Hand-over note after the visit

The customer supplies cleaning equipment to firms that wash solar farms. They want a radio-controlled solar panel washing robot to sell under their own label, 200 a year. Today crews scrub by hand from ladders. Their service people will repair it on site, so the washing gear must come off by hand.

What it must do:
- Wash a strip 1,100 mm wide, with brushing and water, at 15 m/min or more.
- Work on wet glass sloping up to 20 degrees, and cross 150 mm gaps between modules.
- Press on the glass with no more than 10 kPa, averaged over the footprint of its running gear.
- Stay put when power is lost, and notice the end of a row before it drives off.
- Run four hours on a charge. Their field charging is 24 V, sized for a mean draw of 230 W.

Water comes from the crew's pump at up to 10 bar, through a 13 mm hose. The trailing hose weighs on the machine with 30 N and drags with another 30 N. It must not get under the machine when it turns round.

The robot lives outdoors, in spray and dust, from -20 to 50 °C.

Two people load it into a van. The shelf takes 1,300 mm across, 1,100 mm front to back with the hose gear off, and 400 mm in height. The whole may weigh 45 kg, and it must split by hand into loads of 25 kg or less.

On our side: we are a sheet-metal and machining shop. The tool room can look after only a few small moulds, and two fitters assemble with hand tools.

The designer's answer:

**What the slope, the gap and the hose ask**

I size for 40 kg, or 392 N. On 20 degrees, 134 N pulls the robot downhill. Climbing adds 30 N of hose drag and some 20 N of brush drag, so the drive must push 184 N. The hose also tries to tip the robot over its front wheels.

**1. Tracks, because small wheels fall into the gap**

A 94 mm wheel drops into a 150 mm gap, and large wheels raise the machine and press on small spots. Two 75 mm belts with 360 mm between end wheels give 392 N / (2 x 75 x 360 mm²) = 7.3 kPa on average. Four rollers a side carry the lower run. The belts are toothed, with a rubber tread, and a flange on each wheel and roller runs in a channel of the belt.

The washing gear hangs in front, so the 8.75 kg battery goes to the rear. I estimate the centre of mass 116 mm behind the front wheels' axis.

At a 150 mm gap that alone isn't enough: the brush would have to carry the head on the far module, and if the bristles gave way, the nose would drop 150 - 116 = 34 mm too soon. Two free rollers with soft tyres therefore hang from the front beam, 157 mm ahead of the front wheels' axis. They stand 3 mm clear of flat glass, so that the belts keep their grip.

**2. One geared motor per track**

- Need: 184 N / 2 x 38.2 mm pitch radius = 3.5 N m a side.
- Motor: 40 W at 3,000 rpm, 40:1 and 85 % give 4.3 N m at 75 rpm, which is 18 m/min. Turning on the spot adds about 1.6 N m at a grip of 0.6; that exceeds the rating briefly, but not the 9 N m peak.
- Holding: 2.6 N m a side. The 0.3 N m spring brake gives 12 N m through the gear.
- Bearings: two 6902 in a housing that reaches into the hollow wheel. The outer one sits only 16 mm from the belt's middle. At the front wheel in reverse, half the robot's weight, 30 N of hose and 236 N of peak belt pull in each strand load it with some 0.75 kN before pretension, against a rating near 4 kN.

The motors stand upright on hypoid boxes inside the hull; in line with the wheels they would cut into the floor under the battery. The wheel is glass-filled nylon over a stainless hub, because the key presses with about 48 MPa at peak.

**3. A brush head that floats on two pins**

A head fixed to the body would dig in or lift off at every module joint. Mine hangs on two 12 mm pins, 150 mm from the brush axis and 30 degrees above it. Its weight rests on a stop, and it can rise 19 degrees, which lifts the brush 46 mm. Pulling two clipped pins, a cable connector and a push-in tube frees it by hand.

The 140 mm roller starts with 70 - 55 = 15 mm of bristle overlap. A slotted stop angle lowers it as the bristles wear. The hood has slots of its own with 25 mm of travel, so skirt and nozzles can be set back to their height.

**4. The brush motor lies behind the brush**

In line, coupling, motor and fan would take the width to about 1,290 mm before any housing, and leave a broad unwashed strip at one side. I put the motor behind the head beam and return with a 1:1 chain. The 150 W motor gives 4.6 N m at 250 rpm; 20 N at the bristle tips needs 1.4 N m.

An Oldham coupling and a jackshaft on its own two bearings keep the chain's pull, 4.6 N m / 21.4 mm = 215 N, off the gear head. The motor is sealed, so a fan blows along its finned jacket inside a folded duct. I estimate a 38 K rise for 60 W of loss.

**5. Four fans of water under the hood**

The nozzles stand 55 mm above the glass. A 145 degree fan covers 2 x 55 x tan 72.5° = 349 mm there, against a pitch of 262 mm. A strip brush closes the hood's front.

**6. A hose arm with a stop**

A hose tied to the tail would be run over in a turn. A 700 mm arm reaches past the head's 595 mm half width. It turns on a brass spindle through which the water passes; the rotary union above only seals.

Straight ahead and nose down on 20 degrees, hose weight and drag would tip the robot with 31.7 N m, against some 25 N m that right it. A pin therefore stops the arm at 100 degrees either side of aft, where the hose tips with 15.4 N m and about 26 N m resist. The operator turns to and fro, not round and round. A wave spring gives 2 N m of friction, so the arm doesn't swing downhill by itself.

Under the 1.5 mm lid, a channel and two ribs carry the arm's 30 N x 0.7 m = 21 N m.

**7. Folded hull, slotted rails**

A welded hull of 2 mm 5052 sheet with 5 mm side plates carries the running gear. Rails and beams are 20 x 40 mm slotted extrusion, so brackets and handles bolt on without welding. Duckbill valves drain hull and motor well, and membranes cover the vents.

**8. Power and cables**

A 24 V, 50 Ah pack holds 1,200 Wh. Peak current is 2 x 5.5 + 20 = 31 A, under a 40 A fuse. The controller sits in a bought IP67 box. Split glands let leads pass with their plugs on. The brush cable has a connector on the front beam; lamp and receiver leads cross the lid's hinge in a slack loop.

**Making, at 200 a year**

- Moulded: track wheels (800), road rollers (1,600) and chain cover. These are the only three moulds. Walls are drafted; the rollers' bearing seats are bored afterwards.
- Laser-cut and folded: hull, lid, hood, motor mount, motor cover, nose brackets. Thick plates are cut flat, then bored or tapped.
- Sawn: rails, beams, arm, skirt holder, brush tube.
- Turned: stainless shafts, axles, journals and hubs; aluminium housings; brass spindle.
- Milled from 6061: pivot brackets, lugs, stop bracket.
- Printed in nylon: hose grips and chain shoe.
- Bought: motors, belts, nose rollers, bearings, seals, chain, brush segments, battery, sensors, union, nozzles, latches and fasteners.

**Assembly and service**

1. Weld and coat the hull; press in nuts; fit drains and membranes.
2. Bolt on rails, handles, front beam, brackets, nose rollers and sensors.
3. Fit motors, wheel housings and rollers; slide each belt on with its two wheels, then tension it by the jack screw.
4. Fit controller, harness and battery.
5. Build the lid with its swivel and arm; hinge it on.
6. Build the head on its beam; pin it on, connect it, and set brush and hood.

Once the end plate at the idle end is unscrewed and the two cross pins are driven out, worn brush segments slide off over that end. One screw frees the arm from its stub, once the hose is unscrewed from the union.

**Check against the brief**

The model that follows still lacks the front sensors' place on the head, and that holds up its release.

- Washed width 1,100 mm: met, with 11 brush segments of 100 mm.
- Speed: met by calculation, 18 m/min at rated torque against 15.
- 20 degrees: torque met, 3.5 of 4.3 N m a side, or 3.7 with the hose's weight. Grip to be tested: climbing needs 184 / 368 = 0.50 on wet glass; if the belts give less, they need a softer tread.
- 150 mm gap: met by calculation. The nose rollers reach the far module 157 - 150 = 7 mm before the front wheels' axis leaves the near one, and touch after a drop of 3 mm. Just before the wheels land, the rollers carry 392 N x 34 / (150 + 157) = 43 N on the level, and more nose down; their load on the glass is to be tested. Climbing, the hose tips the tail down with 23 N m against some 20 as the rear axis leaves the near module, but only for about 7 mm, while the wheels still rest on its edge.
- Glass pressure: met, 7.3 of 10 kPa on average, or 7.8 with the hose's weight. The weight sits forward, so the front edge sees about 15 kPa on the level, and much more nose down with the hose pulling forward; that is to be tested on glass.
- Holding without power: torque met by the brakes, 12 N m a side against 3.3 with the hose pulling downhill; grip on wet glass to be tested.
- Row ends: missed. The front sensors look down 135 mm ahead of the front wheels' axis, but can't tell a gap from an end until 150 mm have passed. The centre of mass is then 101 mm from the edge, and nose down on 20 degrees its weight acts only 62 mm from it. With the hose pulling forward that is too little to stop in. The front sensors must move onto the head, at least 300 mm ahead of the wheels' axis, which leaves 300 - 150 = 150 mm. Still to be worked out are a bracket ahead of the strip brush, whose bristles they could take for glass, and leads that follow head and hood and part by hand at a plug of their own. Stopping on wet glass is to be tested.
- Four hours: to be tested. 230 W x 4 h = 920 of 1,200 Wh; at full rated current, 50 / 12.5 = 4.0 h. Cold will shorten both. A 40 Ah pack would leave only 960 - 920 = 40 Wh for that, and motors, leads and lid leave no room for a bigger case, so the same case holds 50 Ah. That leaves 1,200 - 920 = 280 Wh spare, which a run just above frost must prove enough. The customer must be asked whether their 24 V charging gives the pack's 7 x 4.2 = 29.4 V.
- 10 bar: to be tested hot. Push-in fittings rated at 10 bar would leave no margin. Fittings and tube are therefore dearer ones, of nickel-plated brass and PA12, to be bought with a rating of 16 bar at 60 °C.
- Hose load: met by calculation with the arm on its stop, 15.4 against about 26 N m. Keeping the hose clear in a turn: to be tested, as beyond the arm's tip it lies on the glass.
- Spray, dust and -20 to 50 °C: to be tested. The brush motor's case may reach 88 °C, and the water lines must be drained before frost.
- Van shelf: met, 1,163 of 1,300 mm wide, 930 of 1,100 mm long without arm and hose, 325 of 400 mm high.
- Mass: about 40 of 45 kg: met. Without battery and head about 23.5 of 25 kg, nose rollers included, an estimate to be weighed; if it is over, arm and hose must be made to come off by hand too.
- Washing gear off by hand: met, by two pins, a connector and a tube.
- Few moulds: met, three.
- Hand tools: enough for the screwed joints. Clinch nuts, bearings, bushes and journals need a press, so the machine shop must fit them first.

design.py (build123d, millimetres) builds the pieces and their assembly, and ends with product, the parts list, where each made piece names the folder of its shop programs. Its other words: bodies: what moves as one, the first standing still; joins: how the copies of a body hold; joints: a tree, each at 0 in the pose drawn; stops: copies that meet at the end of a range; couples: gears, screws, belts and cables; followers: pushed along until they touch; rolls: how it runs on the floor; cables: drawn only; order: each copy with the way it comes from, and how far; show: about six seconds of the product at work; along: threaded on before the wire is fixed; slings: cloth or cord fast to two bodies; carries: the load of its use; yearly: how many are made in a year; spec: the ratings, loads, sizes and flows of such a product; drives: what moves each axis. Part 1 of 5:

FILE: design.py
"""Tracked, radio-controlled solar panel washing robot with a 1,100 mm roller brush.

x runs across (the brush motor is at +x, the robot's left), y to the rear from the lid's front face, z up from the glass.
The head has a frame of its own on the brush axis: x as before, u toward the pivot, v square to both.
"""
import math

from build123d import *


SIDES = (-1, 1)  # right, left
CLEAR = {3: 3.4, 4: 4.5, 5: 5.5, 6: 6.6, 8: 9}
PITCH = {3: 0.5, 4: 0.7, 5: 0.8, 6: 1, 8: 1.25}
CLINCH_HOLE = {3: 4.2, 4: 5.4, 5: 6.4}
G8, G8_PITCH, G4, G4_PITCH = 9.728, 0.907, 13.157, 1.337  # ISO 228 G1/8 and G1/4
SINK_D = 11.2  # ISO 10642 M5
WASHER_T = 1  # captive under the M5 socket screws
EDGE = 0.5  # lead-in on turned corners

# 20 x 40 extrusion with 6 mm slots
PROFILE_W, PROFILE_H, PROFILE_R, SLOT_PITCH = 20, 40, 2, 20
SLOT_MOUTH, SLOT_LIP, SLOT_W, SLOT_SIDE, SLOT_FLOOR, SLOT_DEPTH, PORT_D = 6.2, 1.8, 11, 3.3, 5.2, 6.2, 4.2
PROFILE_VOID = [(2.6, 6.2), (5.9, 2.9), (8.2, 2.9)]  # a quarter of the middle void
PORT_THREAD, SUNK_D, SUNK_DEPTH = 16, 9, 6.5  # the frame's screws lie sunk in the slots
SLOTS = (-SLOT_PITCH / 2, SLOT_PITCH / 2)
DOWEL_D, DOWEL_L, DOWEL_IN, DOWEL_HOLE = 4, 10, 6, 4.1  # ISO 8745; they place the head's pivots on both beams

# Hull
BODY_L, BODY_HALF, SIDE_T, HULL_T = 572, 192, 5, 2
INNER_HALF = BODY_HALF - SIDE_T
FLOOR_Z, LEDGE_Z = 70, 171
FLOOR_TOP = FLOOR_Z + HULL_T
RIM_Z, RIM_IN = 194.5, 14  # raised rim under the lid
WELL_Y, WELL_Z, DRAIN_D, DRAIN_X = (421, 489), 14, 6, 100  # drained well for the gear boxes
NOTCH_X, NOTCH_Y = 125, (425, 485)  # the gear boxes hang through the floor
FLOOR_DRAINS = [(s * 175, y) for s in SIDES for y in (12, BODY_L - 12)]  # one is lowest on any slope
KEEL_REAR, KEEL_R = 490, 6  # the side plates reach down beside the tracks, inside the belts' outline
VENT_L, VENT_W, VENT_PITCH, VENT_Z = 75, 12, 98, 92
MEMBRANE_LAP, MEMBRANE_T = 7, 0.5  # keeps the spray out of the vents
BUTTON_D, BUTTON_Z = 19, 145
RATING_PLATE, RATING_PLATE_AT = (65, 24, 0.5), (487, 137)
SENSOR_GLAND_X, GLAND_Z, BRUSH_GLAND_Y = 150, 92, 30
GLANDS = {16: (20, 25), 20: (24, 28), 25: (30, 31)}  # split, so that made-up plugs pass: across flats, height
GLAND_PLAY, GLAND_THREAD, GLAND_NUT, GROMMET_HOLE = 0.3, 10, 4, 14

# Frame
FRAME_Z, BEAM_HALF, RAIL_L = 130, 325, 445
RAIL_X = BODY_HALF + PROFILE_W / 2
RAIL_SCREW_Y, WALL_SCREW_X = (45, 435), 77
BLOCK_L, BLOCK_H, BLOCK_Z, BLOCK_SCREWS, BLOCK_SCREW_Z, BLOCK_SINK = 75, 35, 88, (17.5, 57.5), 9, 4
HANDLE_Y, HANDLE_PITCH, HANDLE_OUT, HANDLE_GRIP, HANDLE_FOOT = 245, 120, 54, 84, 8
HANDLE_SECTION, HANDLE_RISE = (23, 20, 9), 17  # the grip stands 30 above the belt

# Running gear; lengths along an axle count outward from the side plate
TRACK_W, TRACK_IN, AXLE_Z, IDLER_Y, WHEELBASE = 75, 23, 47, 95, 360
DRIVE_Y, TRACK_MID, TRACK_OUT = IDLER_Y + WHEELBASE, TRACK_IN + TRACK_W / 2, TRACK_IN + TRACK_W
BELT_PITCH, WHEEL_TEETH, BELT_TOOTH, BELT_TOOTH_H = 10, 24, (1.74, 2.65), 2.5  # DIN 7721 T10
BELT_LAND = WHEEL_TEETH * BELT_PITCH / (2 * math.pi) - 1
TREAD_H, TREAD_PITCH, TREAD_ACROSS, TREAD_GAP = 1.5, 12, 6, 2.4
GUIDE_W, GUIDE_H, CHANNEL_W, CHANNEL_H = 3, 1.5, 4, 2  # a flange on each wheel and roller runs in a channel of the belt
WHEEL_R, WHEEL_GAP, WHEEL_GAP_H, WHEEL_RIM_R, WHEEL_HUB_D = BELT_LAND - 0.05, (2.1, 3.1), 2.6, 32.2, 26
WHEEL_WEB, WHEEL_WEB_Z, WHEEL_RIBS, WHEEL_RIB_T, WHEEL_DRAFT = 3, 6, 12, 2.4, 0.6
LEAN = math.tan(math.radians(WHEEL_DRAFT))
HUB_SEAT, WHEEL_BORE, KEY_W, KEY_L, KEY_DEPTH, WHEEL_KEYWAY = 60, 12, 4, 25, 2.5, 7.8  # DIN 6885
INSERT_ROWS, INSERT_WAIST = [(20, TRACK_OUT - HUB_SEAT)], (18.6, 16, 4)  # knurled steel hub, moulded in; its groove's diameter, start, width
WHEEL_HUB_IN, KEY_HOLE_D = 2, 6.5  # the steel stands proud of the nylon at the shaft's shoulder; a hexagon key reaches the housing's screws through the web
B6902, B6900 = (15, 19.2, 28, 7), (10, 13.8, 22, 6)  # bore, inner ring, outside, width
PLATE_SEAT_D, ROLLER_SEAT_D = B6902[2] - 0.02, B6900[2] - 0.08  # press fits in aluminium and in nylon
HOUSING_FLANGE, HOUSING_PCD, HOUSING_BEARINGS, SEAL = (58, 6), 46, (4, 41), (15, 26, 7)
HOUSING_OUT, HOUSING_IN = [HOUSING_FLANGE, (36, 50)], [(28, 48), (26, 8)]  # diameter, length
HOUSING_GROOVE = (29.4, 2.6, 1.3)  # DIN 472: diameter, start, width
SHAFT_ROWS = [(15.01, 10), (18, 30), (15.01, 19), (11.98, 37.5)]  # bearing seats k6
SHAFT_START, SHAFT_TAIL, SHAFT_HOLE = 1, (11.98, 58), 20
WHEEL_KEY_AT, GEAR_KEY_AT, END_THREAD = 79, -34, 12
HOUSING_SCREWS = [(a * HOUSING_PCD / 8 ** 0.5, b * HOUSING_PCD / 8 ** 0.5) for a in SIDES for b in SIDES]
GEAR_W, GEAR_OFFSET, GEAR_BOX, TRACK_MOTOR_D, TRACK_MOTOR_TOP = 58, 10, 56, 56, 137
TENSION_TRAVEL, TENSION_L, TENSION_H, TENSION_T = 4, 46, 44, 10
JACK_Y, JACK_SIDE, JACK_H, JACK_PITCH, JACK_SCREW_L = 138, 12, 36, 22, 35
ROLLER_Y, ROLLER_TEETH = (185, 240, 325, 380), 15
ROLLER_R = WHEEL_R - (WHEEL_TEETH - ROLLER_TEETH) * BELT_PITCH / (2 * math.pi)
ROLLER_Z = AXLE_Z - WHEEL_R + ROLLER_R
ROLLER_SEAT, ROLLER_BORE, ROLLER_HUB_R, ROLLER_RIM_R, ROLLER_RIBS, ROLLER_RIB_T = 7, 20.2, 13.6, 17.6, 5, 2.2
AXLE_ROWS, AXLE_THREAD = [(20, 18), (13.5, 5.7), (9.98, 73.6)], 13

# Lid
LID_HALF, LID_Z, LID_T, LID_SKIRT, LID_DRIP, LID_SEAM = 195, 200, 1.5, 28, 12, 0.3
GASKET_T, GASKET_W, GASKET_HALF, GASKET_IN = 6, 12.5, 191.5, 6.5  # closed-cell EPDM sponge, 60 kPa at a third squeezed: 400 N keep the latches over centre
HINGE_X, HINGE_W, HINGE_T, HINGE_HOLES, LID_OPEN = 119, 40, 5, (24, 26), 110
HINGE_Z = LID_Z - LID_SKIRT
LATCH_X, LATCH_Z, LATCH_HOLES, LATCH_REACH, LATCH_PIVOT, LATCH_BAIL = 140, 158.5, (-10, -28), 19.5, 7, (-6, 5)
CATCH_HOLES = [(8, -5.5), (8, 5.5)]
LAMP_Y, LAMP_D, LAMP_BASE, LAMP_H, LAMP_THREAD = 482, 46, 12, 40, 20
ANTENNA, ANTENNA_X, RECEIVER, RECEIVER_AT = (8, 45), 4, (26, 46, 12), (30, 425)  # the antenna stands in the lamp's dome, above all metal
STIFFENER_W, STIFFENER_H, STIFFENER_T, STIFFENER_END, STIFFENER_SNIPE, LAMP_WINDOW = 124, 16, 3, 21, 8, 40
RIB_W, RIB_Y, RIB_END = 56, 57, 177  # cross ribs take the arm's moment to the lid's sides
STAY_X, STAY_W, STAY_FOOT_Y, STAY_FOLD, STAY_END = -168, 16, 205, (140, 7, 15, 52), 7  # webbing that holds the open lid; its fold: middle, half top, half foot, height
STAY_Z, STAY_PLATE_T = LID_Z - LID_T - STIFFENER_H + 5, 4

# Swivel; heights count from the lid's top
SWIVEL_Y, PEDESTAL_W, PEDESTAL_FEET, PEDESTAL_L, PEDESTAL_H, PEDESTAL_T = 49, 70, 106, 60, 42, 4
PEDESTAL_SCREWS = [(a * 45, b * 21) for a in SIDES for b in SIDES]
OUTLET_D, OUTLET_Z, OUTLET_FLAT, OUTLET_SPOT, OUTLET_PORT = 34, 18, 14, 22, 8
SPINDLE_START, SPINDLE_FLANGE, SPINDLE_PCD = 5, (54, 8), 45  # the flange is screwed up under the pedestal
FLANGE_Z = PEDESTAL_H - PEDESTAL_T - SPINDLE_FLANGE[1]
SPINDLE_ROWS, SPINDLE_BORE, SPINDLE_PORT = [(OUTLET_D, FLANGE_Z - SPINDLE_START), SPINDLE_FLANGE, (29.85, 54)], 8, 11
SPINDLE_SCREWS = [(a * SPINDLE_PCD / 8 ** 0.5, b * SPINDLE_PCD / 8 ** 0.5) for a in SIDES for b in SIDES]
SPINDLE_GROOVE, SPINDLE_HOLE = (28.6, 88.1, 1.6), 30.3  # DIN 471
# The arm stops just past abeam: nose down on 20 degrees, the hose then overturns the robot with 15 N m, and its weight rights it with 26
SWING, SWING_PIN, SWING_PIN_HOLE, SWING_PIN_R, SWING_PIN_IN, SWING_GROOVE = 100, (5, 14), 4.98, 21.5, 4, (6, 5.5)  # ISO 8734, in a groove under the hub
SWING_ARC = SWING - math.degrees((SWING_GROOVE[0] - SWING_PIN[0]) / 2 / SWING_PIN_R)
HUB_D, HUB_START, HUB_IN = 52, 43, [(38, 1), (32, 35.5), (38, 6.5), (44, 12)]
SWIVEL_BUSH, HUB_SET_Z = (30, 32, 17, 37, 1), 95
SWIVEL_SHIM, SWIVEL_SPRING = (30, 37, 1), (31.5, 37, 5.65)  # 300 N on the bushes' flanges hold the arm with 2 N m
SPRING_TURNS, SPRING_STRIP = 5, 0.8
SHIM_Z = HUB_START + HUB_IN[0][1] + HUB_IN[1][1] + SWIVEL_BUSH[4]
UNION_D, UNION_SEAT, UNION_TOP, UNION_PORT_Z, UNION_FLAT = 38, 92, 125, 113, 17
UNION_COLLAR, UNION_NOTCH = (43, 5), (5, 2.5)  # the hub's set screw stands loose in the notch, so the union only seals
UNION_STEM, UNION_HEAD, UNION_KEY, UNION_CAP = (14, 17), (120.6, 3), (8, 5), (17.4, 1.3)  # under the cap, a hexagon key screws the stem in
ARM_D, ARM_WALL, ARM_Z, ARM_ROOT, ARM_REACH, ARM_SLOT = 30, 2, 65, 20.5, 700, (420, 60, 21)
STUB_ROWS, ARM_SCREW_Y = [(ARM_D, 11.5), (ARM_D - 2 * ARM_WALL - 0.3, 60)], 62  # the arm slides off its stub
ARM_START = ARM_ROOT + STUB_ROWS[0][1]
HOSE_D, FERRULE_L, CRIMP = 13, 42, (4, 1.5, 0.8)  # a crimp's land, its groove, and what that takes off the diameter
HOSE_COUPLING_ROWS, HOSE_COLLAR = [(13, 5), (20, 16), (15, 12)], (28, 12)
GRIP_ROWS, GRIP_SCREW, GRIP_GAP = [(ARM_D - 2 * ARM_WALL - 0.2, 30), (ARM_D, 8)], 15, 0.4  # two shells in the arm's tip take the hose's pull

# Battery and controller
BATTERY, BATTERY_Y, PAD_T, PAD_L, STRAP_W, STRAP_T = (230, 240, 90), 402, 5, 90, 25, 1.5  # aft, against the head's weight
BATTERY_GRIP, BATTERY_BAR = (120, 90, 40), (22, 10)  # its sunk handle
TRAY_PLAY, TRAY_H, TRAY_WINDOW, BATTERY_PLUG = 2, 24, (28, 11), (-95, 135)  # the plug's x and z
BATTERY_Z, BATTERY_FRONT = FLOOR_TOP + HULL_T + PAD_T, BATTERY_Y - BATTERY[1] / 2
FUSE_HOLDER, FUSE_AT = (46, 26, 16), (47, 51)  # on the box's wall, over the glands
BOX, BOX_Y, BOX_WALL, BOX_CORNER, BOX_LID_H, BOX_POST = (220, 170, 65), 110, 3, 8, 15, 14  # stock enclosure 220 x 170 x 80
BOX_SCREWS = [(a * 92, b * 55) for a in SIDES for b in SIDES]
BOX_POSTS = [(a * (BOX[0] - BOX_POST) / 2, b * (BOX[1] - BOX_POST) / 2) for a in SIDES for b in SIDES]
BOARD, BOARD_OFF, BOARD_Z, BOARD_HOLE, BOSS_D = (160, 110, 1.6), 18, 12, 3.2, 7
BOARD_HOLES = [(a * 75, b * 50) for a in SIDES for b in SIDES]
POWER_X, POWER_Z = {"left": -56, "battery": -22, "brush": 18, "right": 56}, 20  # in the box's frame, which faces the rear
SIGNAL_Y, SIGNAL_X, SIGNAL_Z, RADIO_X = (0, 18, 36, 54), 74, 44, -40
SIGNAL_ENTRY_Y, RADIO_ENTRY_Y, SIGNAL_PITCH, POWER_D, SIGNAL_D, POLE_D, POLE_PITCH = 27, -15, 7, 7, 4, 5, 6.5  # cables, and their places in the glands
CLIP_BASE, CLIP_GAP = (19, 1.5), 2.5

# Edge sensors
SENSOR, SENSOR_HOLES, SENSOR_LEAD, BRACKET_T, BRACKET_W = (30, 40), 20, 32, 2, 30
FRONT_SENSOR, REAR_SENSOR, REAR_SENSOR_SCREWS = (311, -40, 126), (212, 552, 124), (139, 152)

# Nose rollers; at a gap they reach the far module before the front wheels leave the near one
NOSE_X, NOSE_Y, NOSE_Z, NOSE_ROLLER = (-123, 97), -62, 28, (50, 38, 20, 3)  # diameter, core, width, gap to the bracket; 3 clear of the glass
NOSE_T, NOSE_BASE, NOSE_SCREW, NOSE_END = 6, 34, 20, 14

# Head mount
PIVOT_Y, PIVOT_Z, HEAD_TILT, PIVOT_U, PIN_D, PIN_L, PIN_HOLE = -90, FRAME_Z, 30, 150, 12, 40, 34.5  # ISO 2341 B
LUG_W, LUG_BASE, LUG_T, LUG_NOSE, LUG_SCREW, LUG_FILLET = 52, 8, 14, 16, 18, 3
LUG_PLAY, LUG_LEAD = 1, 3  # side play and lead-in, so that the head goes on by hand
PIVOT_BUSH = (12, 14, 15, 20, 1)
BRACKET_X = 253
LUG_X = BRACKET_X + LUG_T + PIVOT_BUSH[4] + LUG_PLAY
STOP_W, STOP_OUT, STOP_BASE, STOP_GUSSET, STOP_SCREW, STOP_SLOPE, STOP_CORNER = 84, 46, 8, 6, 26, (10, 36), 4.5
STOP_FOOT = (108, 114)
STOP_LIP, LIP_OUT = (81, 87), 35  # ends the head's lift
DEPTH_W, DEPTH_T, DEPTH_R, DEPTH_V, DEPTH_TOP, DEPTH_SCREW, DEPTH_RANGE = 90, 6, 7, -43, 24, 30, (-5, 1)  # 13 to 26 of overlap, so 11 for wear
COS, SIN = math.cos(math.radians(HEAD_TILT)), math.sin(math.radians(HEAD_TILT))
BRUSH_Y, BRUSH_Z = PIVOT_Y - PIVOT_U * COS, PIVOT_Z - PIVOT_U * SIN
DEPTH_TIP = (STOP_FOOT[0] - BRUSH_Z - DEPTH_V * COS) / SIN
LIP_EDGE = (-PROFILE_W - LIP_OUT - PIVOT_Y, PIVOT_Z - STOP_LIP[1])
HEAD_LIFT = HEAD_TILT - math.degrees(math.atan2(*LIP_EDGE) - math.acos((DEPTH_T - DEPTH_V) / math.hypot(*LIP_EDGE)))
PLUG_X, PLUG_L, PLUG_D, PLUG_Y, PLUG_FLUTES = 241, 70, 20, -28, 12
SPLITTER, SPLITTER_X, SPLITTER_TAB, SPLITTER_OFF = (36, 34, 20), 275, (14, 2), 9  # under the head beam
SPLITTER_INLET, SPLITTER_WAYS = 16, {"Motor": (2, 16, 30), "Fan": (20, 8, 22)}  # a plug's place behind the screw, diameter, length
SPLITTER_END, PLUG_NOSE = SPLITTER_TAB[0] / 2 + SPLITTER[0], (3, 10)  # what the nose is thinner than its plug, and its length

# Head
HEAD_HALF, HEAD_BEAM_U, HEAD_HOLE_X, PLATE_T, PLATE_NOSE, PLATE_LIP_D = 553, 100, 313, 10, 24, 24
CORNER_L, CORNER_W, CORNER_T, CORNER_HOLE, CORNER_GUSSET = 30, 38, 3, 15, (21, 2)
BEAM_FRONT, BEAM_BACK = HEAD_BEAM_U - PROFILE_W / 2, HEAD_BEAM_U + PROFILE_W / 2
PLATE_SCREWS = [(u, v) for u in (HEAD_BEAM_U, BEAM_FRONT - CORNER_HOLE) for v in SLOTS]
BRUSH_L, BRUSH_D, CORE_D, SEGMENTS, RINGS, TUFTS, TUFT = 1100, 140, 50, 11, 8, 20, (4, 14, 7)
TUBE_SIDE, TUBE_WALL, BRUSH_PIN_D, BRUSH_PIN_X = 30, 2, 5, 525
TUBE_SEAT, TUBE_SEAT_L = 26.4, 41  # each end of the bore is broached to size
JOURNAL_START, JOURNAL_SQUARE, JOURNAL_LEAD, JOURNAL_HOLLOW = 510, TUBE_SEAT + 0.05, 4.5, (20, 30)  # a square plug, pressed in
JOURNAL_PLUG, JOURNAL_PLUG_L = [(34, 39), (TUBE_SIDE, 3)], BRUSH_L / 2 - JOURNAL_START  # across the plug's corners; worn segments slide off over the collar
JOURNAL_ROWS = [*JOURNAL_PLUG, (18, 4), (14.98, 30.5)]
IDLE_JOURNAL_ROWS = [*JOURNAL_PLUG, (18, 3), (14.98, 9)]  # the idle end floats in its bearing
BEARING_X = HEAD_HALF + PLATE_T - B6902[3]
CHAIN_PITCH, CHAIN_ROLLER, SPROCKET_TEETH, CHAIN_SPAN = 9.525, 6.35, 14, 15  # ISO 606 06B-1
SPROCKET_X, SPROCKET_L, SPROCKET_T, SPROCKET_KEY = 571, 16, 5.3, (5, 14, 3)
MOTOR_U, CHAIN_PLATE = 142.5, 8.26  # 0.4 under 15 pitches: a new chain goes on slack
CHAIN_R, CHAIN_X = CHAIN_PITCH / 2 / math.sin(math.pi / SPROCKET_TEETH), SPROCKET_X + SPROCKET_T / 2
SHOE_LINK, SHOE_LIFT, SHOE_TRAVEL, SHOE, SHOE_CROWN = 6, 7, 12, (24, 8, 13.5), 30  # the shoe takes up 1 % of wear in the lower strand
SHOE_U, SHOE_FOOT = SHOE_LINK * MOTOR_U / CHAIN_SPAN, SHOE_LIFT - CHAIN_R - CHAIN_PLATE / 2 - SHOE[1] - 0.3
SHOE_SCREWS = [(SHOE_U + s * 5, SHOE_FOOT + 3.2) for s in SIDES]
SLIDE_T, SLIDE_TOP, SLIDE_SCREWS = 3, 14.5, [(SHOE_U + s * 6, 9) for s in SIDES]
SLEEVE_START, SLEEVE_OUT, SLEEVE_IN = 547, [(38, 6), (34.03, 13)], [(27.99, 7), (24, 5), (27.99, 7)]
SLEEVE_SEAT_D, SLEEVE_BEARINGS = 34, (SLEEVE_START, SLEEVE_START + SLEEVE_IN[0][1] + SLEEVE_IN[1][1])
COUPLING, COUPLING_X, COUPLING_BORE, COUPLING_KEY = (26, 34, 14), 508.5, 12, (4, 14, 2.5)  # diameter, length, hub; DIN 6885 B, 95 MPa in the hub at 12 N m
COUPLING_SET = (COUPLING[2] / 2, COUPLING[1] - COUPLING[2] / 2)  # a set screw over each key
JACKSHAFT_START, JACKSHAFT_ROWS = COUPLING_X + COUPLING[1] - COUPLING[2], [(11.98, 16.5), (18, 2), (14.98, 39.5)]
CASE_R, CASE_DEPTH, CASE_WALL, CASE_BOSS, CASE_SEAL = 31, 29.5, 2.5, (12, 8, 3), (3, 2, 3.5)  # gasket: free, squeezed, wide
CASE_SCREWS, SHELL_LEAN = [(MOTOR_U / 2 + s * 40, 2) for s in SIDES], math.tan(math.radians(1))
MOTOR_X, MOTOR_D, MOTOR_L, MOTOR_PILOT, MOTOR_PCD, MOTOR_SHAFT_L = 501.5, 45, 108, 26, 35, 21
MOTOR_CAP, MOTOR_GLAND = (34, 16), (14, 33)  # diameter, length; the gland's counts from the axis
MOTOR_RIBS, MOTOR_RIB_T, MOTOR_RIB_L, MOTOR_SQUARE = 36, 1.2, 72, 50  # 0.045 m2 in the fan's draught shed 60 W at 38 K
MOTOR_GLAND_X = MOTOR_X - MOTOR_L + MOTOR_CAP[1] / 2
MOUNT_T, MOUNT_R, MOUNT_W, MOUNT_FAN_X, MOUNT_SCREWS = 3, 4, 42, 370, (410, 485)
MOUNT_FLOOR_V, MOUNT_OUTLET, MOUNT_GLAND_HOLE = -27.5, 22, 20  # the floor closes the duct, but for an outlet at the gear head
FAN, FAN_HOLES, FAN_DUCT, FAN_LEAD_D, FAN_LEAD_HOLE, GUARD_T = (40, 15), 32, 37, 3, 10, 1.5
FAN_SCREW, FAN_PILOT, FAN_CLEAR = (3.5, 13), 2.8, 3.9  # they form their threads in the fan's frame
FAN_LEAD_X = MOUNT_FAN_X + MOUNT_T + FAN[1] / 2
COVER_END, COVER_TAB, COVER_T, COVER_V, COVER_U, COVER_SCREWS = 522, (536, 105), 1.5, 26.75, 169, (386, 526)  # the tab's x and u
HOOD_T, HOOD_START, HOOD_LIP, HOOD_FACETS = 1.5, (-215, 132.8), (7, 37), [(47, 187), (64, 240), (26, 180), (38, 250)]  # length, heading
STRAP_X, YOKE_W, YOKE_T, YOKE_BAR, YOKE_LAP, YOKE_END = 207, 38, 4, (-170, -141), (4, 26), 9
HOOD_RISE = 25  # as the head is let down for a worn brush, the hood goes up in its slots, so that skirt and nozzles keep their height
SKIRT_SCREWS, SKIRT_SCREW_AT, SKIRT_L, SKIRT_T = (-535, -177, 177, 535), 27, 35, 4
HOLDER_WALL, HOLDER_FROM, HOLDER_TO, HOLDER_GRIP = 1.5, 19, 43, 5
NOZZLE_PITCH, SPRAY_Z, SPRAY_D, SPRAY_WALL, FITTING_D, FITTING_L, TUBE_STOP, FEED_LEAN = 262, 98, 8, 1, 14, 20, 5, 25
NOZZLE_X = [k * NOZZLE_PITCH for k in (-1.5, -0.5, 0.5, 1.5)]


def along(point, length, heading):
    return point[0] + length * math.cos(math.radians(heading)), point[1] + length * math.sin(math.radians(heading))


def head_yz(u, v):
    return BRUSH_Y + u * COS - v * SIN, BRUSH_Z + u * SIN + v * COS


HOOD_LINE = [HOOD_START]
for facet in HOOD_FACETS:
    HOOD_LINE.append(along(HOOD_LINE[-1], *facet))
SPRAY_Y, LEDGE_TOP = (HOOD_LINE[2][0] + HOOD_LINE[3][0]) / 2, HOOD_LINE[2][1] + HOOD_T / 2
UNDER_HOOD = along(HOOD_START, (HOOD_T + YOKE_T) / 2, HOOD_FACETS[0][1] + 90)
LAP_LINE = [along(UNDER_HOOD, YOKE_LAP[1], HOOD_FACETS[0][1]), along(UNDER_HOOD, -YOKE_LAP[0], HOOD_FACETS[0][1])]


# ---------------------------------------------------------------- sketches and places that several pieces share

def at(point, z_dir=(0, 0, 1), x_dir=None):
    return Plane(point, x_dir=x_dir, z_dir=z_dir).location


def outward(side, x, y, z):
    """A place whose z points away from the centre line and whose y points up."""
    return at((side * x, y, z), (side, 0, 0), (0, side, 0))


def bent(line, t, r):
    """Section of sheet t thick about a middle line, bent with the inside radius r."""
    line = [Vector(p) for p in line]
    ways = [(b - a).normalized() for a, b in zip(line, line[1:])]
    lefts = [Vector(-w.Y, w.X) for w in ways]
    mitres = [lefts[0], *((a + b) / (1 + a.dot(b)) for a, b in zip(lefts, lefts[1:])), lefts[-1]]
    skins = {s: [p + m * (s * t / 2) for p, m in zip(line, mitres)] for s in SIDES}
    with BuildSketch() as section:
        with BuildLine():
            Polyline(*skins[-1], *skins[1][::-1], close=True)
        make_face()
        for k in range(1, len(line) - 1):
            for s in SIDES:
                inside = ways[k - 1].cross(ways[k]).Z * s > 0
                fillet(section.vertices().sort_by_distance(skins[s][k])[0], r if inside else r + t)
    return section.sketch


def stepped(start, rows, bore=False, edge=EDGE):
    """(radius, z) along a stepped shaft or bore of (diameter, length) rows, with a lead-in on every proud corner."""
    points, z, out = [], start, 1 if bore else -1
    for k, (d, length) in enumerate(rows):
        before, after = ((rows[j][0] - d) * out / 2 if 0 <= j < len(rows) else 9 for j in (k - 1, k + 1))
        c0, c1 = (min(edge, step / 2, length / 4) if step > 0 else 0 for step in (before, after))
        points += [(d / 2 + out * c0, z), (d / 2, z + c0)] if c0 else [(d / 2, z)]
        z += length
        points += [(d / 2, z - c1), (d / 2 + out * c1, z)] if c1 else [(d / 2, z)]
    return points


def half_section(outside, inside=None):
    """The face between two (radius, z) lines, or between one and the axis."""
    inside = inside or [(0, outside[0][1]), (0, outside[-1][1])]
    with BuildSketch(Plane.XZ) as section:
        with BuildLine():
            Polyline(*outside, *inside[::-1], close=True)
        make_face()
    return section.sketch


def ring_section(inner, outer, z, height):
    return half_section([(outer / 2, z), (outer / 2, z + height)], [(inner / 2, z), (inner / 2, z + height)])


def tapped(d, length, pitch=None):
    """A blind tapped hole at the current locations, drilled three pitches deeper."""
    pitch = pitch or PITCH[d]
    Hole(d / 2, length)
    Hole((d - pitch) / 2, length + 3 * pitch)


def keyseat(shaft_d, z, width, length, depth):
    with BuildSketch(Plane((0, shaft_d / 2 - depth, z), x_dir=(0, 0, 1), z_dir=(0, 1, 0))) as seat:
        SlotOverall(length, width)
    return seat.sketch


def key_section(shaft_d, z, width, length, depth):
    with BuildSketch(Plane((0, shaft_d / 2 - depth, z), x_dir=(0, 0, 1), z_dir=(0, 1, 0))) as section:
        Rectangle(length, width)
    return section.sketch


def hexagon(across_flats, z=0):
    with BuildSketch(Plane.XY.offset(z)) as section:
        RegularPolygon(across_flats / 2, 6, major_radius=False)
    return section.sketch


UP, DOWN = (Align.CENTER, Align.CENTER, Align.MIN), (Align.CENTER, Align.CENTER, Align.MAX)


# ---------------------------------------------------------------- hull and frame

def profile_section():
    """20 wide along x, 40 high along y."""
    half = [(SLOT_MOUTH / 2, 1), (SLOT_MOUTH / 2, -SLOT_LIP), (SLOT_W / 2, -SLOT_LIP), (SLOT_W / 2, -SLOT_SIDE), (SLOT_FLOOR / 2, -SLOT_DEPTH)]
    void = PROFILE_VOID + [(x, -y) for x, y in PROFILE_VOID[::-1]]
    mouths = [Location((0, s * PROFILE_H / 2), 90 - 90 * s) for s in SIDES] + [Location((s * PROFILE_W / 2, y), -90 * s) for s in SIDES for y in SLOTS]
    with BuildSketch() as section:
        RectangleRounded(PROFILE_W, PROFILE_H, PROFILE_R)
        with Locations(*mouths):
            Polygon(*[(-x, y) for x, y in half], *half[::-1], align=None, mode=Mode.SUBTRACT)
        Polygon(*void[::-1], *[(-x, y) for x, y in void], align=None, mode=Mode.SUBTRACT)
        with Locations(*[(0, y) for y in SLOTS]):
            Circle(PORT_D / 2, mode=Mode.SUBTRACT)
    return section.sketch


def make_side_rail():
    with BuildPart() as rail:
        extrude(profile_section(), RAIL_L)
        with Locations(*[(0, y, 0) for y in SLOTS]):
            Hole(5 / 2, PORT_THREAD)
        with Locations(*[at((PROFILE_W / 2, y, z), (1, 0, 0)) for y in SLOTS for z in RAIL_SCREW_Y]):
            CounterBoreHole(CLEAR[5] / 2, SUNK_D / 2, SUNK_DEPTH)
    return rail.part


def pairs(x, half):
    return [s * x + a * half for s in SIDES for a in SIDES]


BEAM_SCREW_X = [s * x for x in (RAIL_X, WALL_SCREW_X) for s in SIDES]


def make_front_beam():
    """Its front faces -x."""
    with BuildPart() as beam:
        extrude(profile_section(), BEAM_HALF, both=True)
        with Locations(*[at((-PROFILE_W / 2, y, z), (-1, 0, 0)) for y in SLOTS for z in BEAM_SCREW_X]):
            CounterBoreHole(CLEAR[5] / 2, SUNK_D / 2, SUNK_DEPTH)
        with Locations(*[at((-PROFILE_W / 2, 0, z), (-1, 0, 0)) for z in pairs(BRACKET_X, LUG_SCREW)]):
            Hole(DOWEL_HOLE / 2, SLOT_DEPTH)
    return beam.part


def make_head_beam():
    with BuildPart() as beam:
        extrude(profile_section(), HEAD_HALF, both=True)
        with Locations(*[(0, y, s * HEAD_HALF) for y in SLOTS for s in SIDES]):
            Hole(5 / 2, PORT_THREAD)
        with Locations(*[at((PROFILE_W / 2, y, s * HEAD_HOLE_X), (1, 0, 0)) for y in SLOTS for s in SIDES]):
            CounterBoreHole(CLEAR[5] / 2, SUNK_D / 2, SUNK_DEPTH)
        with Locations(*[at((PROFILE_W / 2, 0, z), (1, 0, 0)) for z in pairs(LUG_X, LUG_SCREW)]):
            Hole(DOWEL_HOLE / 2, SLOT_DEPTH)
    return beam.part


def make_hull():
    """Front wall, floor and rear wall in one strip; the walls step in to a rim under the lid."""
    m = HULL_T / 2
    front = [(RIM_IN + m, RIM_Z), (RIM_IN + m, LEDGE_Z - m), (m, LEDGE_Z - m), (m, FLOOR_Z + m)]
    with BuildPart() as hull:
        with BuildSketch(Plane.YZ):
            add(bent(front + [(BODY_L - y, z) for y, z in front[::-1]], HULL_T, HULL_T))
        extrude(amount=INNER_HALF, both=True)
        with BuildSketch(Plane.XY.offset(FLOOR_Z)):
            with Locations(*[(s * INNER_HALF, sum(NOTCH_Y) / 2) for s in SIDES]):
                RectangleRounded(2 * (INNER_HALF - NOTCH_X), NOTCH_Y[1] - NOTCH_Y[0], 3)
            with Locations(*[(x, BOX_Y + y) for x, y in BOX_SCREWS]):
                Circle(CLINCH_HOLE[4] / 2)
            with Locations((STAY_X, STAY_FOOT_Y)):
                Circle(CLEAR[4] / 2)
            with Locations(*FLOOR_DRAINS):
                Circle(DRAIN_D / 2)
        extrude(amount=HULL_T, mode=Mode.SUBTRACT)
        with BuildSketch(Plane.XZ):
            with Locations(*[(s * HINGE_X + a * HINGE_HOLES[0] / 2, HINGE_Z - HINGE_HOLES[1] / 2) for s in SIDES for a in SIDES]):
                Circle(CLINCH_HOLE[4] / 2)
            with Locations(*[(s * SENSOR_GLAND_X, GLAND_Z) for s in SIDES]):
                Circle((16 + GLAND_PLAY) / 2)
            with Locations(*[(s * WALL_SCREW_X, FRAME_Z + z) for s in SIDES for z in SLOTS]):
                Circle(CLINCH_HOLE[5] / 2)
        extrude(amount=-HULL_T, mode=Mode.SUBTRACT)
        with BuildSketch(Plane.XZ.offset(-BODY_L)):
            with Locations(*[(s * LATCH_X, LATCH_Z + z) for s in SIDES for z in LATCH_HOLES]):
                Circle(CLINCH_HOLE[3] / 2)
            with Locations((0, BUTTON_Z)):
                Circle(BUTTON_D / 2 + 0.15)
            with Locations((0, VENT_Z)), GridLocations(VENT_PITCH, 0, 3, 1):
                SlotOverall(VENT_L, VENT_W)
        extrude(amount=HULL_T, mode=Mode.SUBTRACT)
    return hull.part


def make_motor_well():
    m, half = HULL_T / 2, (WELL_Y[1] - WELL_Y[0] - HULL_T) / 2
    with BuildPart() as well:
        with BuildSketch(Plane.YZ):
            add(bent([(-half, FLOOR_Z - WELL_Z), (-half, m), (half, m), (half, FLOOR_Z - WELL_Z)], HULL_T, HULL_T))
        extrude(amount=INNER_HALF, both=True)
        with GridLocations(2 * DRAIN_X, 0, 2, 1):
            Hole(DRAIN_D / 2)
    return well.part


SIDE_TAPPED = [*[(y, FRAME_Z + z) for y in RAIL_SCREW_Y for z in SLOTS], *[(RAIL_L + y, BLOCK_Z + BLOCK_SCREW_Z) for y in BLOCK_SCREWS],
               *[(REAR_SENSOR[1], z) for z in REAR_SENSOR_SCREWS]]


def make_side_plate():
    """Drawn flat: x runs to the robot's rear, y up."""
    front = [(RIM_IN, RIM_Z), (RIM_IN, LEDGE_Z), (0, LEDGE_Z), (0, FLOOR_Z)]
    nose = AXLE_Z - WELL_Z  # radius about the idler's axis
    keel = [(IDLER_Y - nose, FLOOR_Z), (IDLER_Y - nose, WELL_Z), (KEEL_REAR, WELL_Z), (KEEL_REAR, FLOOR_Z)]
    with BuildPart() as plate:
        with BuildSketch() as outline:
            Polygon(*front, *keel, *[(BODY_L - x, y) for x, y in front[::-1]], align=None)
            fillet(outline.vertices().sort_by_distance(keel[1])[0], nose)
            fillet([outline.vertices().sort_by_distance(keel[k])[0] for k in (0, 2, 3)], KEEL_R)
            with Locations((IDLER_Y, AXLE_Z)), Locations(*HOUSING_SCREWS):
                SlotCenterToCenter(2 * TENSION_TRAVEL, CLEAR[5], mode=Mode.SUBTRACT)
            holes = [(CLEAR[5], [(DRIVE_Y + y, AXLE_Z + z) for y, z in HOUSING_SCREWS] + [(JACK_Y, AXLE_Z + s * JACK_PITCH / 2) for s in SIDES]),
                     (CLEAR[8], [(y, ROLLER_Z) for y in ROLLER_Y]),
                     (SHAFT_HOLE, [(DRIVE_Y, AXLE_Z)]),
                     (20 + GLAND_PLAY, [(BRUSH_GLAND_Y, GLAND_Z)]),
                     (GROMMET_HOLE, [(REAR_SENSOR[1], REAR_SENSOR[2] - SENSOR_LEAD)]),
                     (5, SIDE_TAPPED)]
            for d, places in holes:
                with Locations(*places):
                    Circle(d / 2, mode=Mode.SUBTRACT)
        extrude(amount=SIDE_T / 2, both=True)
    return plate.part


def make_rail_block():
    """Butts the rail's rear end and takes the head's thrust into the side plate."""
    with BuildPart() as block:
        Box(BLOCK_L, BLOCK_H, PROFILE_W, align=(Align.CENTER, Align.MIN, Align.MIN))
        with Locations(*[(x - BLOCK_L / 2, BLOCK_SCREW_Z, PROFILE_W) for x in BLOCK_SCREWS]):
            CounterBoreHole(CLEAR[5] / 2, 10 / 2, BLOCK_SINK + 1)
    return block.part


def make_front_sensor_bracket():
    m, (_, y, z) = BRACKET_T / 2, FRONT_SENSOR
    top, drop = PROFILE_H / 2 + m, z - FRAME_Z + m
    with BuildPart() as bracket:
        with BuildSketch(Plane.YZ):
            add(bent([(-2, top), (-PROFILE_W - m, top), (-PROFILE_W - m, drop), (y - SENSOR[0] / 2, drop)], BRACKET_T, BRACKET_T))
        extrude(amount=BRACKET_W / 2, both=True)
        with Locations((0, -PROFILE_W / 2, top), at((0, -PROFILE_W - m, SLOTS[1]), (0, 1, 0))):
            Hole(CLEAR[5] / 2, BRACKET_T)
        with Locations((0, y, drop)), GridLocations(SENSOR_HOLES, SENSOR_HOLES, 2, 2):
            Hole(CLEAR[3] / 2, BRACKET_T)
    return bracket.part


def make_rear_sensor_bracket():
    """Its z points away from the side plate, its y up."""
    m, out = BRACKET_T / 2, REAR_SENSOR[0] - BODY_HALF
    with BuildPart() as bracket:
        with BuildSketch(Plane.YZ):
            add(bent([(REAR_SENSOR_SCREWS[1] - REAR_SENSOR[2] + 7, m), (m, m), (m, out + SENSOR[0] / 2)], BRACKET_T, BRACKET_T))
        extrude(amount=BRACKET_W / 2, both=True)
        with Locations(*[(0, z - REAR_SENSOR[2], m) for z in REAR_SENSOR_SCREWS]):
            Hole(CLEAR[5] / 2, BRACKET_T)
        with Locations(at((0, m, out), (0, 1, 0))), GridLocations(SENSOR_HOLES, SENSOR_HOLES, 2, 2):
            Hole(CLEAR[3] / 2, BRACKET_T)
    return bracket.part


def make_nose_bracket():
    """The base lies on y = 0, the roller's axle on x = 0. The leg reaches forward and down from the beam."""
    m, y, z, top = NOSE_T / 2, NOSE_Y + PROFILE_W, NOSE_Z - FRAME_Z, PROFILE_H / 2
    with BuildPart() as bracket:
        with BuildSketch(Plane.XY.offset(top)):
            add(bent([(NOSE_BASE, -m), (-m, -m), (-m, y - NOSE_END)], NOSE_T, DEPTH_R))
        extrude(amount=z - NOSE_END - top)
        with BuildSketch(Plane.YZ):  # below the beam only the leg remains
            Polygon((1, -top), (-NOSE_T - DEPTH_R - 1, -top), (y + NOSE_END, -3 * top), (y + NOSE_END, -FRAME_Z), (1, -FRAME_Z), align=None)
        extrude(amount=2 * NOSE_BASE, both=True, mode=Mode.SUBTRACT)
        fillet(bracket.edges().filter_by(Axis.X).group_by(Axis.Z)[0], NOSE_END - 1)
        with Locations(at((0, y, z), (1, 0, 0))):
            Hole(CLEAR[8] / 2, NOSE_T + 1)
        with Locations(*[at((NOSE_SCREW, 0, v), (0, 1, 0)) for v in SLOTS]):
            Hole(CLEAR[5] / 2, NOSE_T + 1)
    return bracket.part


# ---------------------------------------------------------------- running gear

def make_wheel_housing():
    with BuildPart() as housing:
        revolve(half_section(stepped(0, HOUSING_OUT), stepped(0, HOUSING_IN, bore=True)), Axis.Z)
        revolve(ring_section(B6902[2] - 2, *HOUSING_GROOVE), Axis.Z, mode=Mode.SUBTRACT)
        with Locations(*HOUSING_SCREWS):
            Hole(CLEAR[5] / 2)
    return housing.part


def wheel_shaft(start, rows, keys):
    with BuildPart() as shaft:
        revolve(half_section(stepped(start, rows)), Axis.Z)
        with Locations((0, 0, start + sum(length for _, length in rows))):
            tapped(5, END_THREAD)
        for z in keys:
            extrude(keyseat(WHEEL_BORE, z, KEY_W, KEY_L, KEY_DEPTH), KEY_W, mode=Mode.SUBTRACT)
    return shaft.part


def make_drive_shaft():
    return wheel_shaft(SHAFT_START - SHAFT_TAIL[1], [SHAFT_TAIL, *SHAFT_ROWS], (WHEEL_KEY_AT, GEAR_KEY_AT))


def make_idler_shaft():
    return wheel_shaft(SHAFT_START, SHAFT_ROWS, (WHEEL_KEY_AT,))


def toothed(teeth, radius, z, shrink):
    """A T10 outline at z, drawn in by shrink for draft; a tooth points along +y."""
    gap = [(radius - shrink, -WHEEL_GAP[1] - shrink), (radius - WHEEL_GAP_H - shrink, -WHEEL_GAP[0] - shrink / 2)]
    gap = [(r, w / radius) for r, w in gap + [(r, -w) for r, w in gap[::-1]]]
    with BuildSketch(Plane.XY.offset(z)) as outline:
        Polygon(*[along((0, 0), r, 90 + math.degrees(a) + (k + 0.5) * 360 / teeth) for k in range(teeth) for r, a in gap], align=None)
    return outline.sketch


def toothed_drum(teeth, radius):
    """Two toothed halves, drafted away from the guide flange between them."""
    half, root = TRACK_W / 2, GUIDE_W / 2
    with BuildPart() as drum:
        for s in SIDES:
            loft([toothed(teeth, radius, s * root, 0), toothed(teeth, radius, s * half, (half - root) * LEAN)], ruled=True)
        Cylinder(radius + GUIDE_H, GUIDE_W)
    return drum.part


def rib(inner, outer, root, tip, t):
    """A drafted rib along +y, from one radius to another, that stands from z = root to z = tip."""
    thin = t / 2 - abs(tip - root) * LEAN
    with BuildPart() as blade:
        with BuildSketch(Plane.XZ.offset(-inner)):
            Polygon((-t / 2, root), (t / 2, root), (thin, tip), (-thin, tip), align=None)
        extrude(amount=outer - inner, dir=(0, 1, 0))
    return blade.part


def hub_blank():
    """z = 0 is the belt's middle."""
    with BuildPart() as blank:
        revolve(half_section(stepped(HUB_SEAT - TRACK_MID, INSERT_ROWS)), Axis.Z)
        revolve(ring_section(INSERT_WAIST[0], WHEEL_HUB_D, *INSERT_WAIST[1:]), Axis.Z, mode=Mode.SUBTRACT)
    return blank.part


def make_wheel_hub():
    with BuildPart() as hub:
        add(hub_blank())
        revolve(half_section(stepped(HUB_SEAT - TRACK_MID, [(WHEEL_BORE, INSERT_ROWS[0][1])], bore=True, edge=0.3)), Axis.Z, mode=Mode.SUBTRACT)
        with Locations((0, WHEEL_KEYWAY / 2)):
            Box(KEY_W, WHEEL_KEYWAY, 2 * TRACK_W, mode=Mode.SUBTRACT)
    return hub.part


def make_track_wheel():
    """z = 0 is the belt's middle. The ribs face outward; the hollow side takes the bearing housing."""
    half, hub, top = TRACK_W / 2, WHEEL_HUB_D / 2, WHEEL_WEB_Z + WHEEL_WEB
    seat = HUB_SEAT - TRACK_MID + WHEEL_HUB_IN
    with BuildPart() as wheel:
        add(toothed_drum(WHEEL_TEETH, WHEEL_R))
        revolve(half_section([(WHEEL_RIM_R - (half - top) * LEAN, top), (WHEEL_RIM_R, half)], [(hub, top), (hub - (half - top) * LEAN, half)]), Axis.Z, mode=Mode.SUBTRACT)
        revolve(half_section([(WHEEL_RIM_R, -half), (WHEEL_RIM_R - (half + WHEEL_WEB_Z) * LEAN, WHEEL_WEB_Z)],
                             [(0, -half), (0, seat), (hub - (WHEEL_WEB_Z - seat) * LEAN, seat), (hub, WHEEL_WEB_Z)]), Axis.Z, mode=Mode.SUBTRACT)
        with PolarLocations(0, WHEEL_RIBS):
            add(rib(hub - 2, WHEEL_RIM_R + 1, top, half, WHEEL_RIB_T))
        add(hub_blank(), mode=Mode.SUBTRACT)
        with Locations(*HOUSING_SCREWS):
            Hole(KEY_HOLE_D / 2)
    return wheel.part


def make_tension_plate():
    with BuildPart() as plate:
        with BuildSketch():
            RectangleRounded(TENSION_L, TENSION_H, 3)
            Circle(SHAFT_HOLE / 2, mode=Mode.SUBTRACT)
            with Locations(*HOUSING_SCREWS):
                Circle(5 / 2, mode=Mode.SUBTRACT)
        extrude(amount=TENSION_T)
    return plate.part


def make_jack_block():
    with BuildPart() as block:
        Box(JACK_SIDE, JACK_H, JACK_SIDE, align=UP)
        with Locations(*[(0, s * JACK_PITCH / 2) for s in SIDES], at((0, 0, JACK_SIDE / 2), (1, 0, 0))):
            Hole(5 / 2)
    return block.part


def make_road_roller():
    """z = 0 is the belt's middle. Each end has a bearing seat and is cored out between hub and rim."""
    half, web = TRACK_W / 2, WHEEL_WEB / 2
    seat, lean = half - ROLLER_SEAT, (half - web) * LEAN
    bore = [(ROLLER_BORE / 2 - seat * LEAN, 0), (ROLLER_BORE / 2, seat), (ROLLER_SEAT_D / 2, seat), (ROLLER_SEAT_D / 2, half - EDGE), (ROLLER_SEAT_D / 2 + EDGE, half)]
    with BuildPart() as roller:
        add(toothed_drum(ROLLER_TEETH, ROLLER_R))
        revolve(half_section([(r, -z) for r, z in bore[:0:-1]] + bore), Axis.Z, mode=Mode.SUBTRACT)
        for s in SIDES:
            revolve(half_section([(ROLLER_RIM_R - lean, s * web), (ROLLER_RIM_R, s * half)], [(ROLLER_HUB_R + lean, s * web), (ROLLER_HUB_R, s * half)]), Axis.Z, mode=Mode.SUBTRACT)
            with PolarLocations(0, ROLLER_RIBS):
                add(rib(ROLLER_HUB_R - 1, ROLLER_RIM_R + 1, s * web, s * half, ROLLER_RIB_T))
    return roller.part


def make_roller_axle():
    with BuildPart() as axle:
        revolve(half_section(stepped(0, AXLE_ROWS)), Axis.Z)
        tapped(8, AXLE_THREAD)
        with Locations((0, 0, sum(length for _, length in AXLE_ROWS))):
            tapped(5, END_THREAD)
    return axle.part


# ---------------------------------------------------------------- lid and swivel

def make_lid():
    """z = 0 is the top. The corner seams are welded and dressed."""
    m, corner = LID_T / 2, 2 * LID_T
    side = [along((LID_HALF - m, -LID_SKIRT), LID_DRIP, -45), (LID_HALF - m, -LID_SKIRT), (LID_HALF - m, -m)]
    with BuildPart() as lid:
        with BuildSketch(Plane.XZ.offset(-corner)):  # top and sides, with their drip edges
            add(bent(side + [(-x, z) for x, z in side[::-1]], LID_T, LID_T))
        extrude(amount=2 * corner - BODY_L)
        with BuildSketch(Plane.YZ):  # front and rear skirts
            add(bent([(m, -LID_SKIRT), (m, -m), (BODY_L - m, -m), (BODY_L - m, -LID_SKIRT)], LID_T, LID_T))
        extrude(amount=LID_HALF - corner, both=True)
        with Locations(*[(0, y, -corner - LID_T) for y in (m, BODY_L - m)]):  # wings that close the corners
            Box(2 * (LID_HALF - LID_SEAM), LID_T, LID_SKIRT - corner - LID_T, align=DOWN)
        with Locations((0, LAMP_Y)):
            Hole(LAMP_THREAD / 2 + 0.25)
        with Locations(*[(x, SWIVEL_Y + y) for x, y in PEDESTAL_SCREWS]):
            Hole(CLEAR[5] / 2)
        with Locations(*[at((s * HINGE_X + a * HINGE_HOLES[0] / 2, m, HINGE_HOLES[1] / 2 - LID_SKIRT), (0, 1, 0)) for s in SIDES for a in SIDES]):
            Hole(CLINCH_HOLE[4] / 2, LID_T)
        with Locations(*[at((s * LATCH_X + x, BODY_L - m, LATCH_Z + LATCH_REACH + z - LID_Z), (0, 1, 0)) for s in SIDES for z, x in CATCH_HOLES]):
            Hole(CLINCH_HOLE[3] / 2, LID_T)
    return lid.part


def make_lid_gasket():
    with BuildPart() as gasket:
        with BuildSketch():
            RectangleRounded(2 * GASKET_HALF, BODY_L - 2 * GASKET_IN, 2)
            RectangleRounded(2 * (GASKET_HALF - GASKET_W), BODY_L - 2 * (GASKET_IN + GASKET_W), 3, mode=Mode.SUBTRACT)
        extrude(amount=GASKET_T)
    return gasket.part


def make_lid_stiffener():
    """A channel under the lid, from rim to rim, that takes the hose arm's moment. z = 0 is the lid's underside."""
    x, m = (STIFFENER_W - STIFFENER_T) / 2, STIFFENER_T / 2
    with BuildPart() as channel:
        with BuildSketch(Plane.XZ.offset(-STIFFENER_END)):
            add(bent([(-x, -STIFFENER_H), (-x, -m), (x, -m), (x, -STIFFENER_H)], STIFFENER_T, STIFFENER_T))
        extrude(amount=2 * STIFFENER_END - BODY_L)
        chamfer(channel.edges().filter_by(Axis.X).group_by(Axis.Z)[0], STIFFENER_SNIPE)  # clears the rim as the lid opens
        with Locations(*[(x, SWIVEL_Y + y) for x, y in PEDESTAL_SCREWS]):
            Hole(CLEAR[5] / 2)
        with Locations((0, LAMP_Y)):
            Hole(LAMP_WINDOW / 2)
    return channel.part


RIB_HALF = (RIB_END - STIFFENER_W / 2) / 2
RIB_SCREW = (STAY_X + RIB_END - RIB_HALF, RIB_W / 2, STAY_Z - LID_Z + LID_T)

def make_lid_rib():
    """A channel along x, from the stiffener to the gasket. z = 0 is the lid's underside."""
    y, m = (RIB_W - STIFFENER_T) / 2, STIFFENER_T / 2
    with BuildPart() as channel:
        with BuildSketch(Plane.YZ):
            add(bent([(-y, -STIFFENER_H), (-y, -m), (y, -m), (y, -STIFFENER_H)], STIFFENER_T, STIFFENER_T))
        extrude(amount=RIB_HALF, both=True)
        with Locations(at(RIB_SCREW, (0, 1, 0))):
            Hole(4 / 2, STIFFENER_T)
    return channel.part


def make_pedestal():
    m = PEDESTAL_T / 2
    half = [(PEDESTAL_FEET / 2, m), (PEDESTAL_W / 2 - m, m), (PEDESTAL_W / 2 - m, PEDESTAL_H - m)]
    with BuildPart() as pedestal:
        with BuildSketch(Plane.XZ):
            add(bent(half + [(-x, z) for x, z in half[::-1]], PEDESTAL_T, PEDESTAL_T))
        extrude(amount=PEDESTAL_L / 2, both=True)
        fillet(pedestal.edges().filter_by(Axis.Z).filter_by(lambda e: abs(e.center().X) > PEDESTAL_FEET / 2 - 1), 4)
        Hole(SPINDLE_HOLE / 2)
        with Locations(*SPINDLE_SCREWS):
            Hole(5 / 2)
        with Locations((0, -SWING_PIN_R)):
            Hole(SWING_PIN_HOLE / 2)
        with Locations(*PEDESTAL_SCREWS):
            Hole(CLEAR[5] / 2)
    return pedestal.part


def make_spindle():
    """Journal, flange and outlet in one piece. Water comes in at the top, and leaves forward by a G1/4 port."""
    top = SPINDLE_START + sum(length for _, length in SPINDLE_ROWS)
    with BuildPart() as spindle:
        revolve(half_section(stepped(SPINDLE_START, SPINDLE_ROWS)), Axis.Z)
        revolve(ring_section(SPINDLE_GROOVE[0], SWIVEL_BUSH[1], *SPINDLE_GROOVE[1:]), Axis.Z, mode=Mode.SUBTRACT)
        with Locations((0, 0, top)):
            tapped(G4, SPINDLE_PORT, G4_PITCH)
            Hole(SPINDLE_BORE / 2, top - OUTLET_Z)
        with Locations(at((0, -OUTLET_FLAT, OUTLET_Z), (0, -1, 0))):
            Cylinder(OUTLET_SPOT / 2, OUTLET_D / 2, align=UP, mode=Mode.SUBTRACT)
            tapped(G4, SPINDLE_PORT, G4_PITCH)
        with Locations(*SPINDLE_SCREWS):
            Hole(CLEAR[5] / 2)
        with Locations((0, -SWING_PIN_R, FLANGE_Z + SPINDLE_FLANGE[1])):
            Hole(SWING_PIN_HOLE / 2, SWING_PIN_IN)
    return spindle.part


def swing_groove():
    """Its ends meet the pin when the arm has swung either way."""
    with BuildSketch() as groove:
        with BuildLine(mode=Mode.PRIVATE) as path:
            CenterArc((0, 0), SWING_PIN_R, 270 - SWING_ARC, 2 * SWING_ARC)
        SlotArc(path.wire(), SWING_GROOVE[0])
    return groove.sketch


def make_swivel_hub():
    with BuildPart() as hub:
        revolve(half_section(stepped(HUB_START, [(HUB_D, sum(length for _, length in HUB_IN))]), stepped(HUB_START, HUB_IN, bore=True)), Axis.Z)
        with BuildSketch(Plane.XY.offset(HUB_START)):
            add(swing_groove())
        extrude(amount=SWING_GROOVE[1], mode=Mode.SUBTRACT)
        with Locations(at((0, HUB_D / 2, ARM_Z), (0, 1, 0))):
            Hole(ARM_D / 2 + 0.1, HUB_D / 2 - ARM_ROOT)
        with Locations(at((0, HUB_D / 2, HUB_SET_Z), (0, 1, 0))):
            Hole(4 / 2, 6)
    return hub.part


def make_arm_stub():
    """z = 0 is the end that is welded into the hub; the screw comes from +y."""
    with BuildPart() as stub:
        revolve(half_section(stepped(0, STUB_ROWS)), Axis.Z)
        with Locations(at((0, STUB_ROWS[1][0] / 2, ARM_SCREW_Y - ARM_ROOT), (0, 1, 0))):
            tapped(5, END_THREAD)
    return stub.part
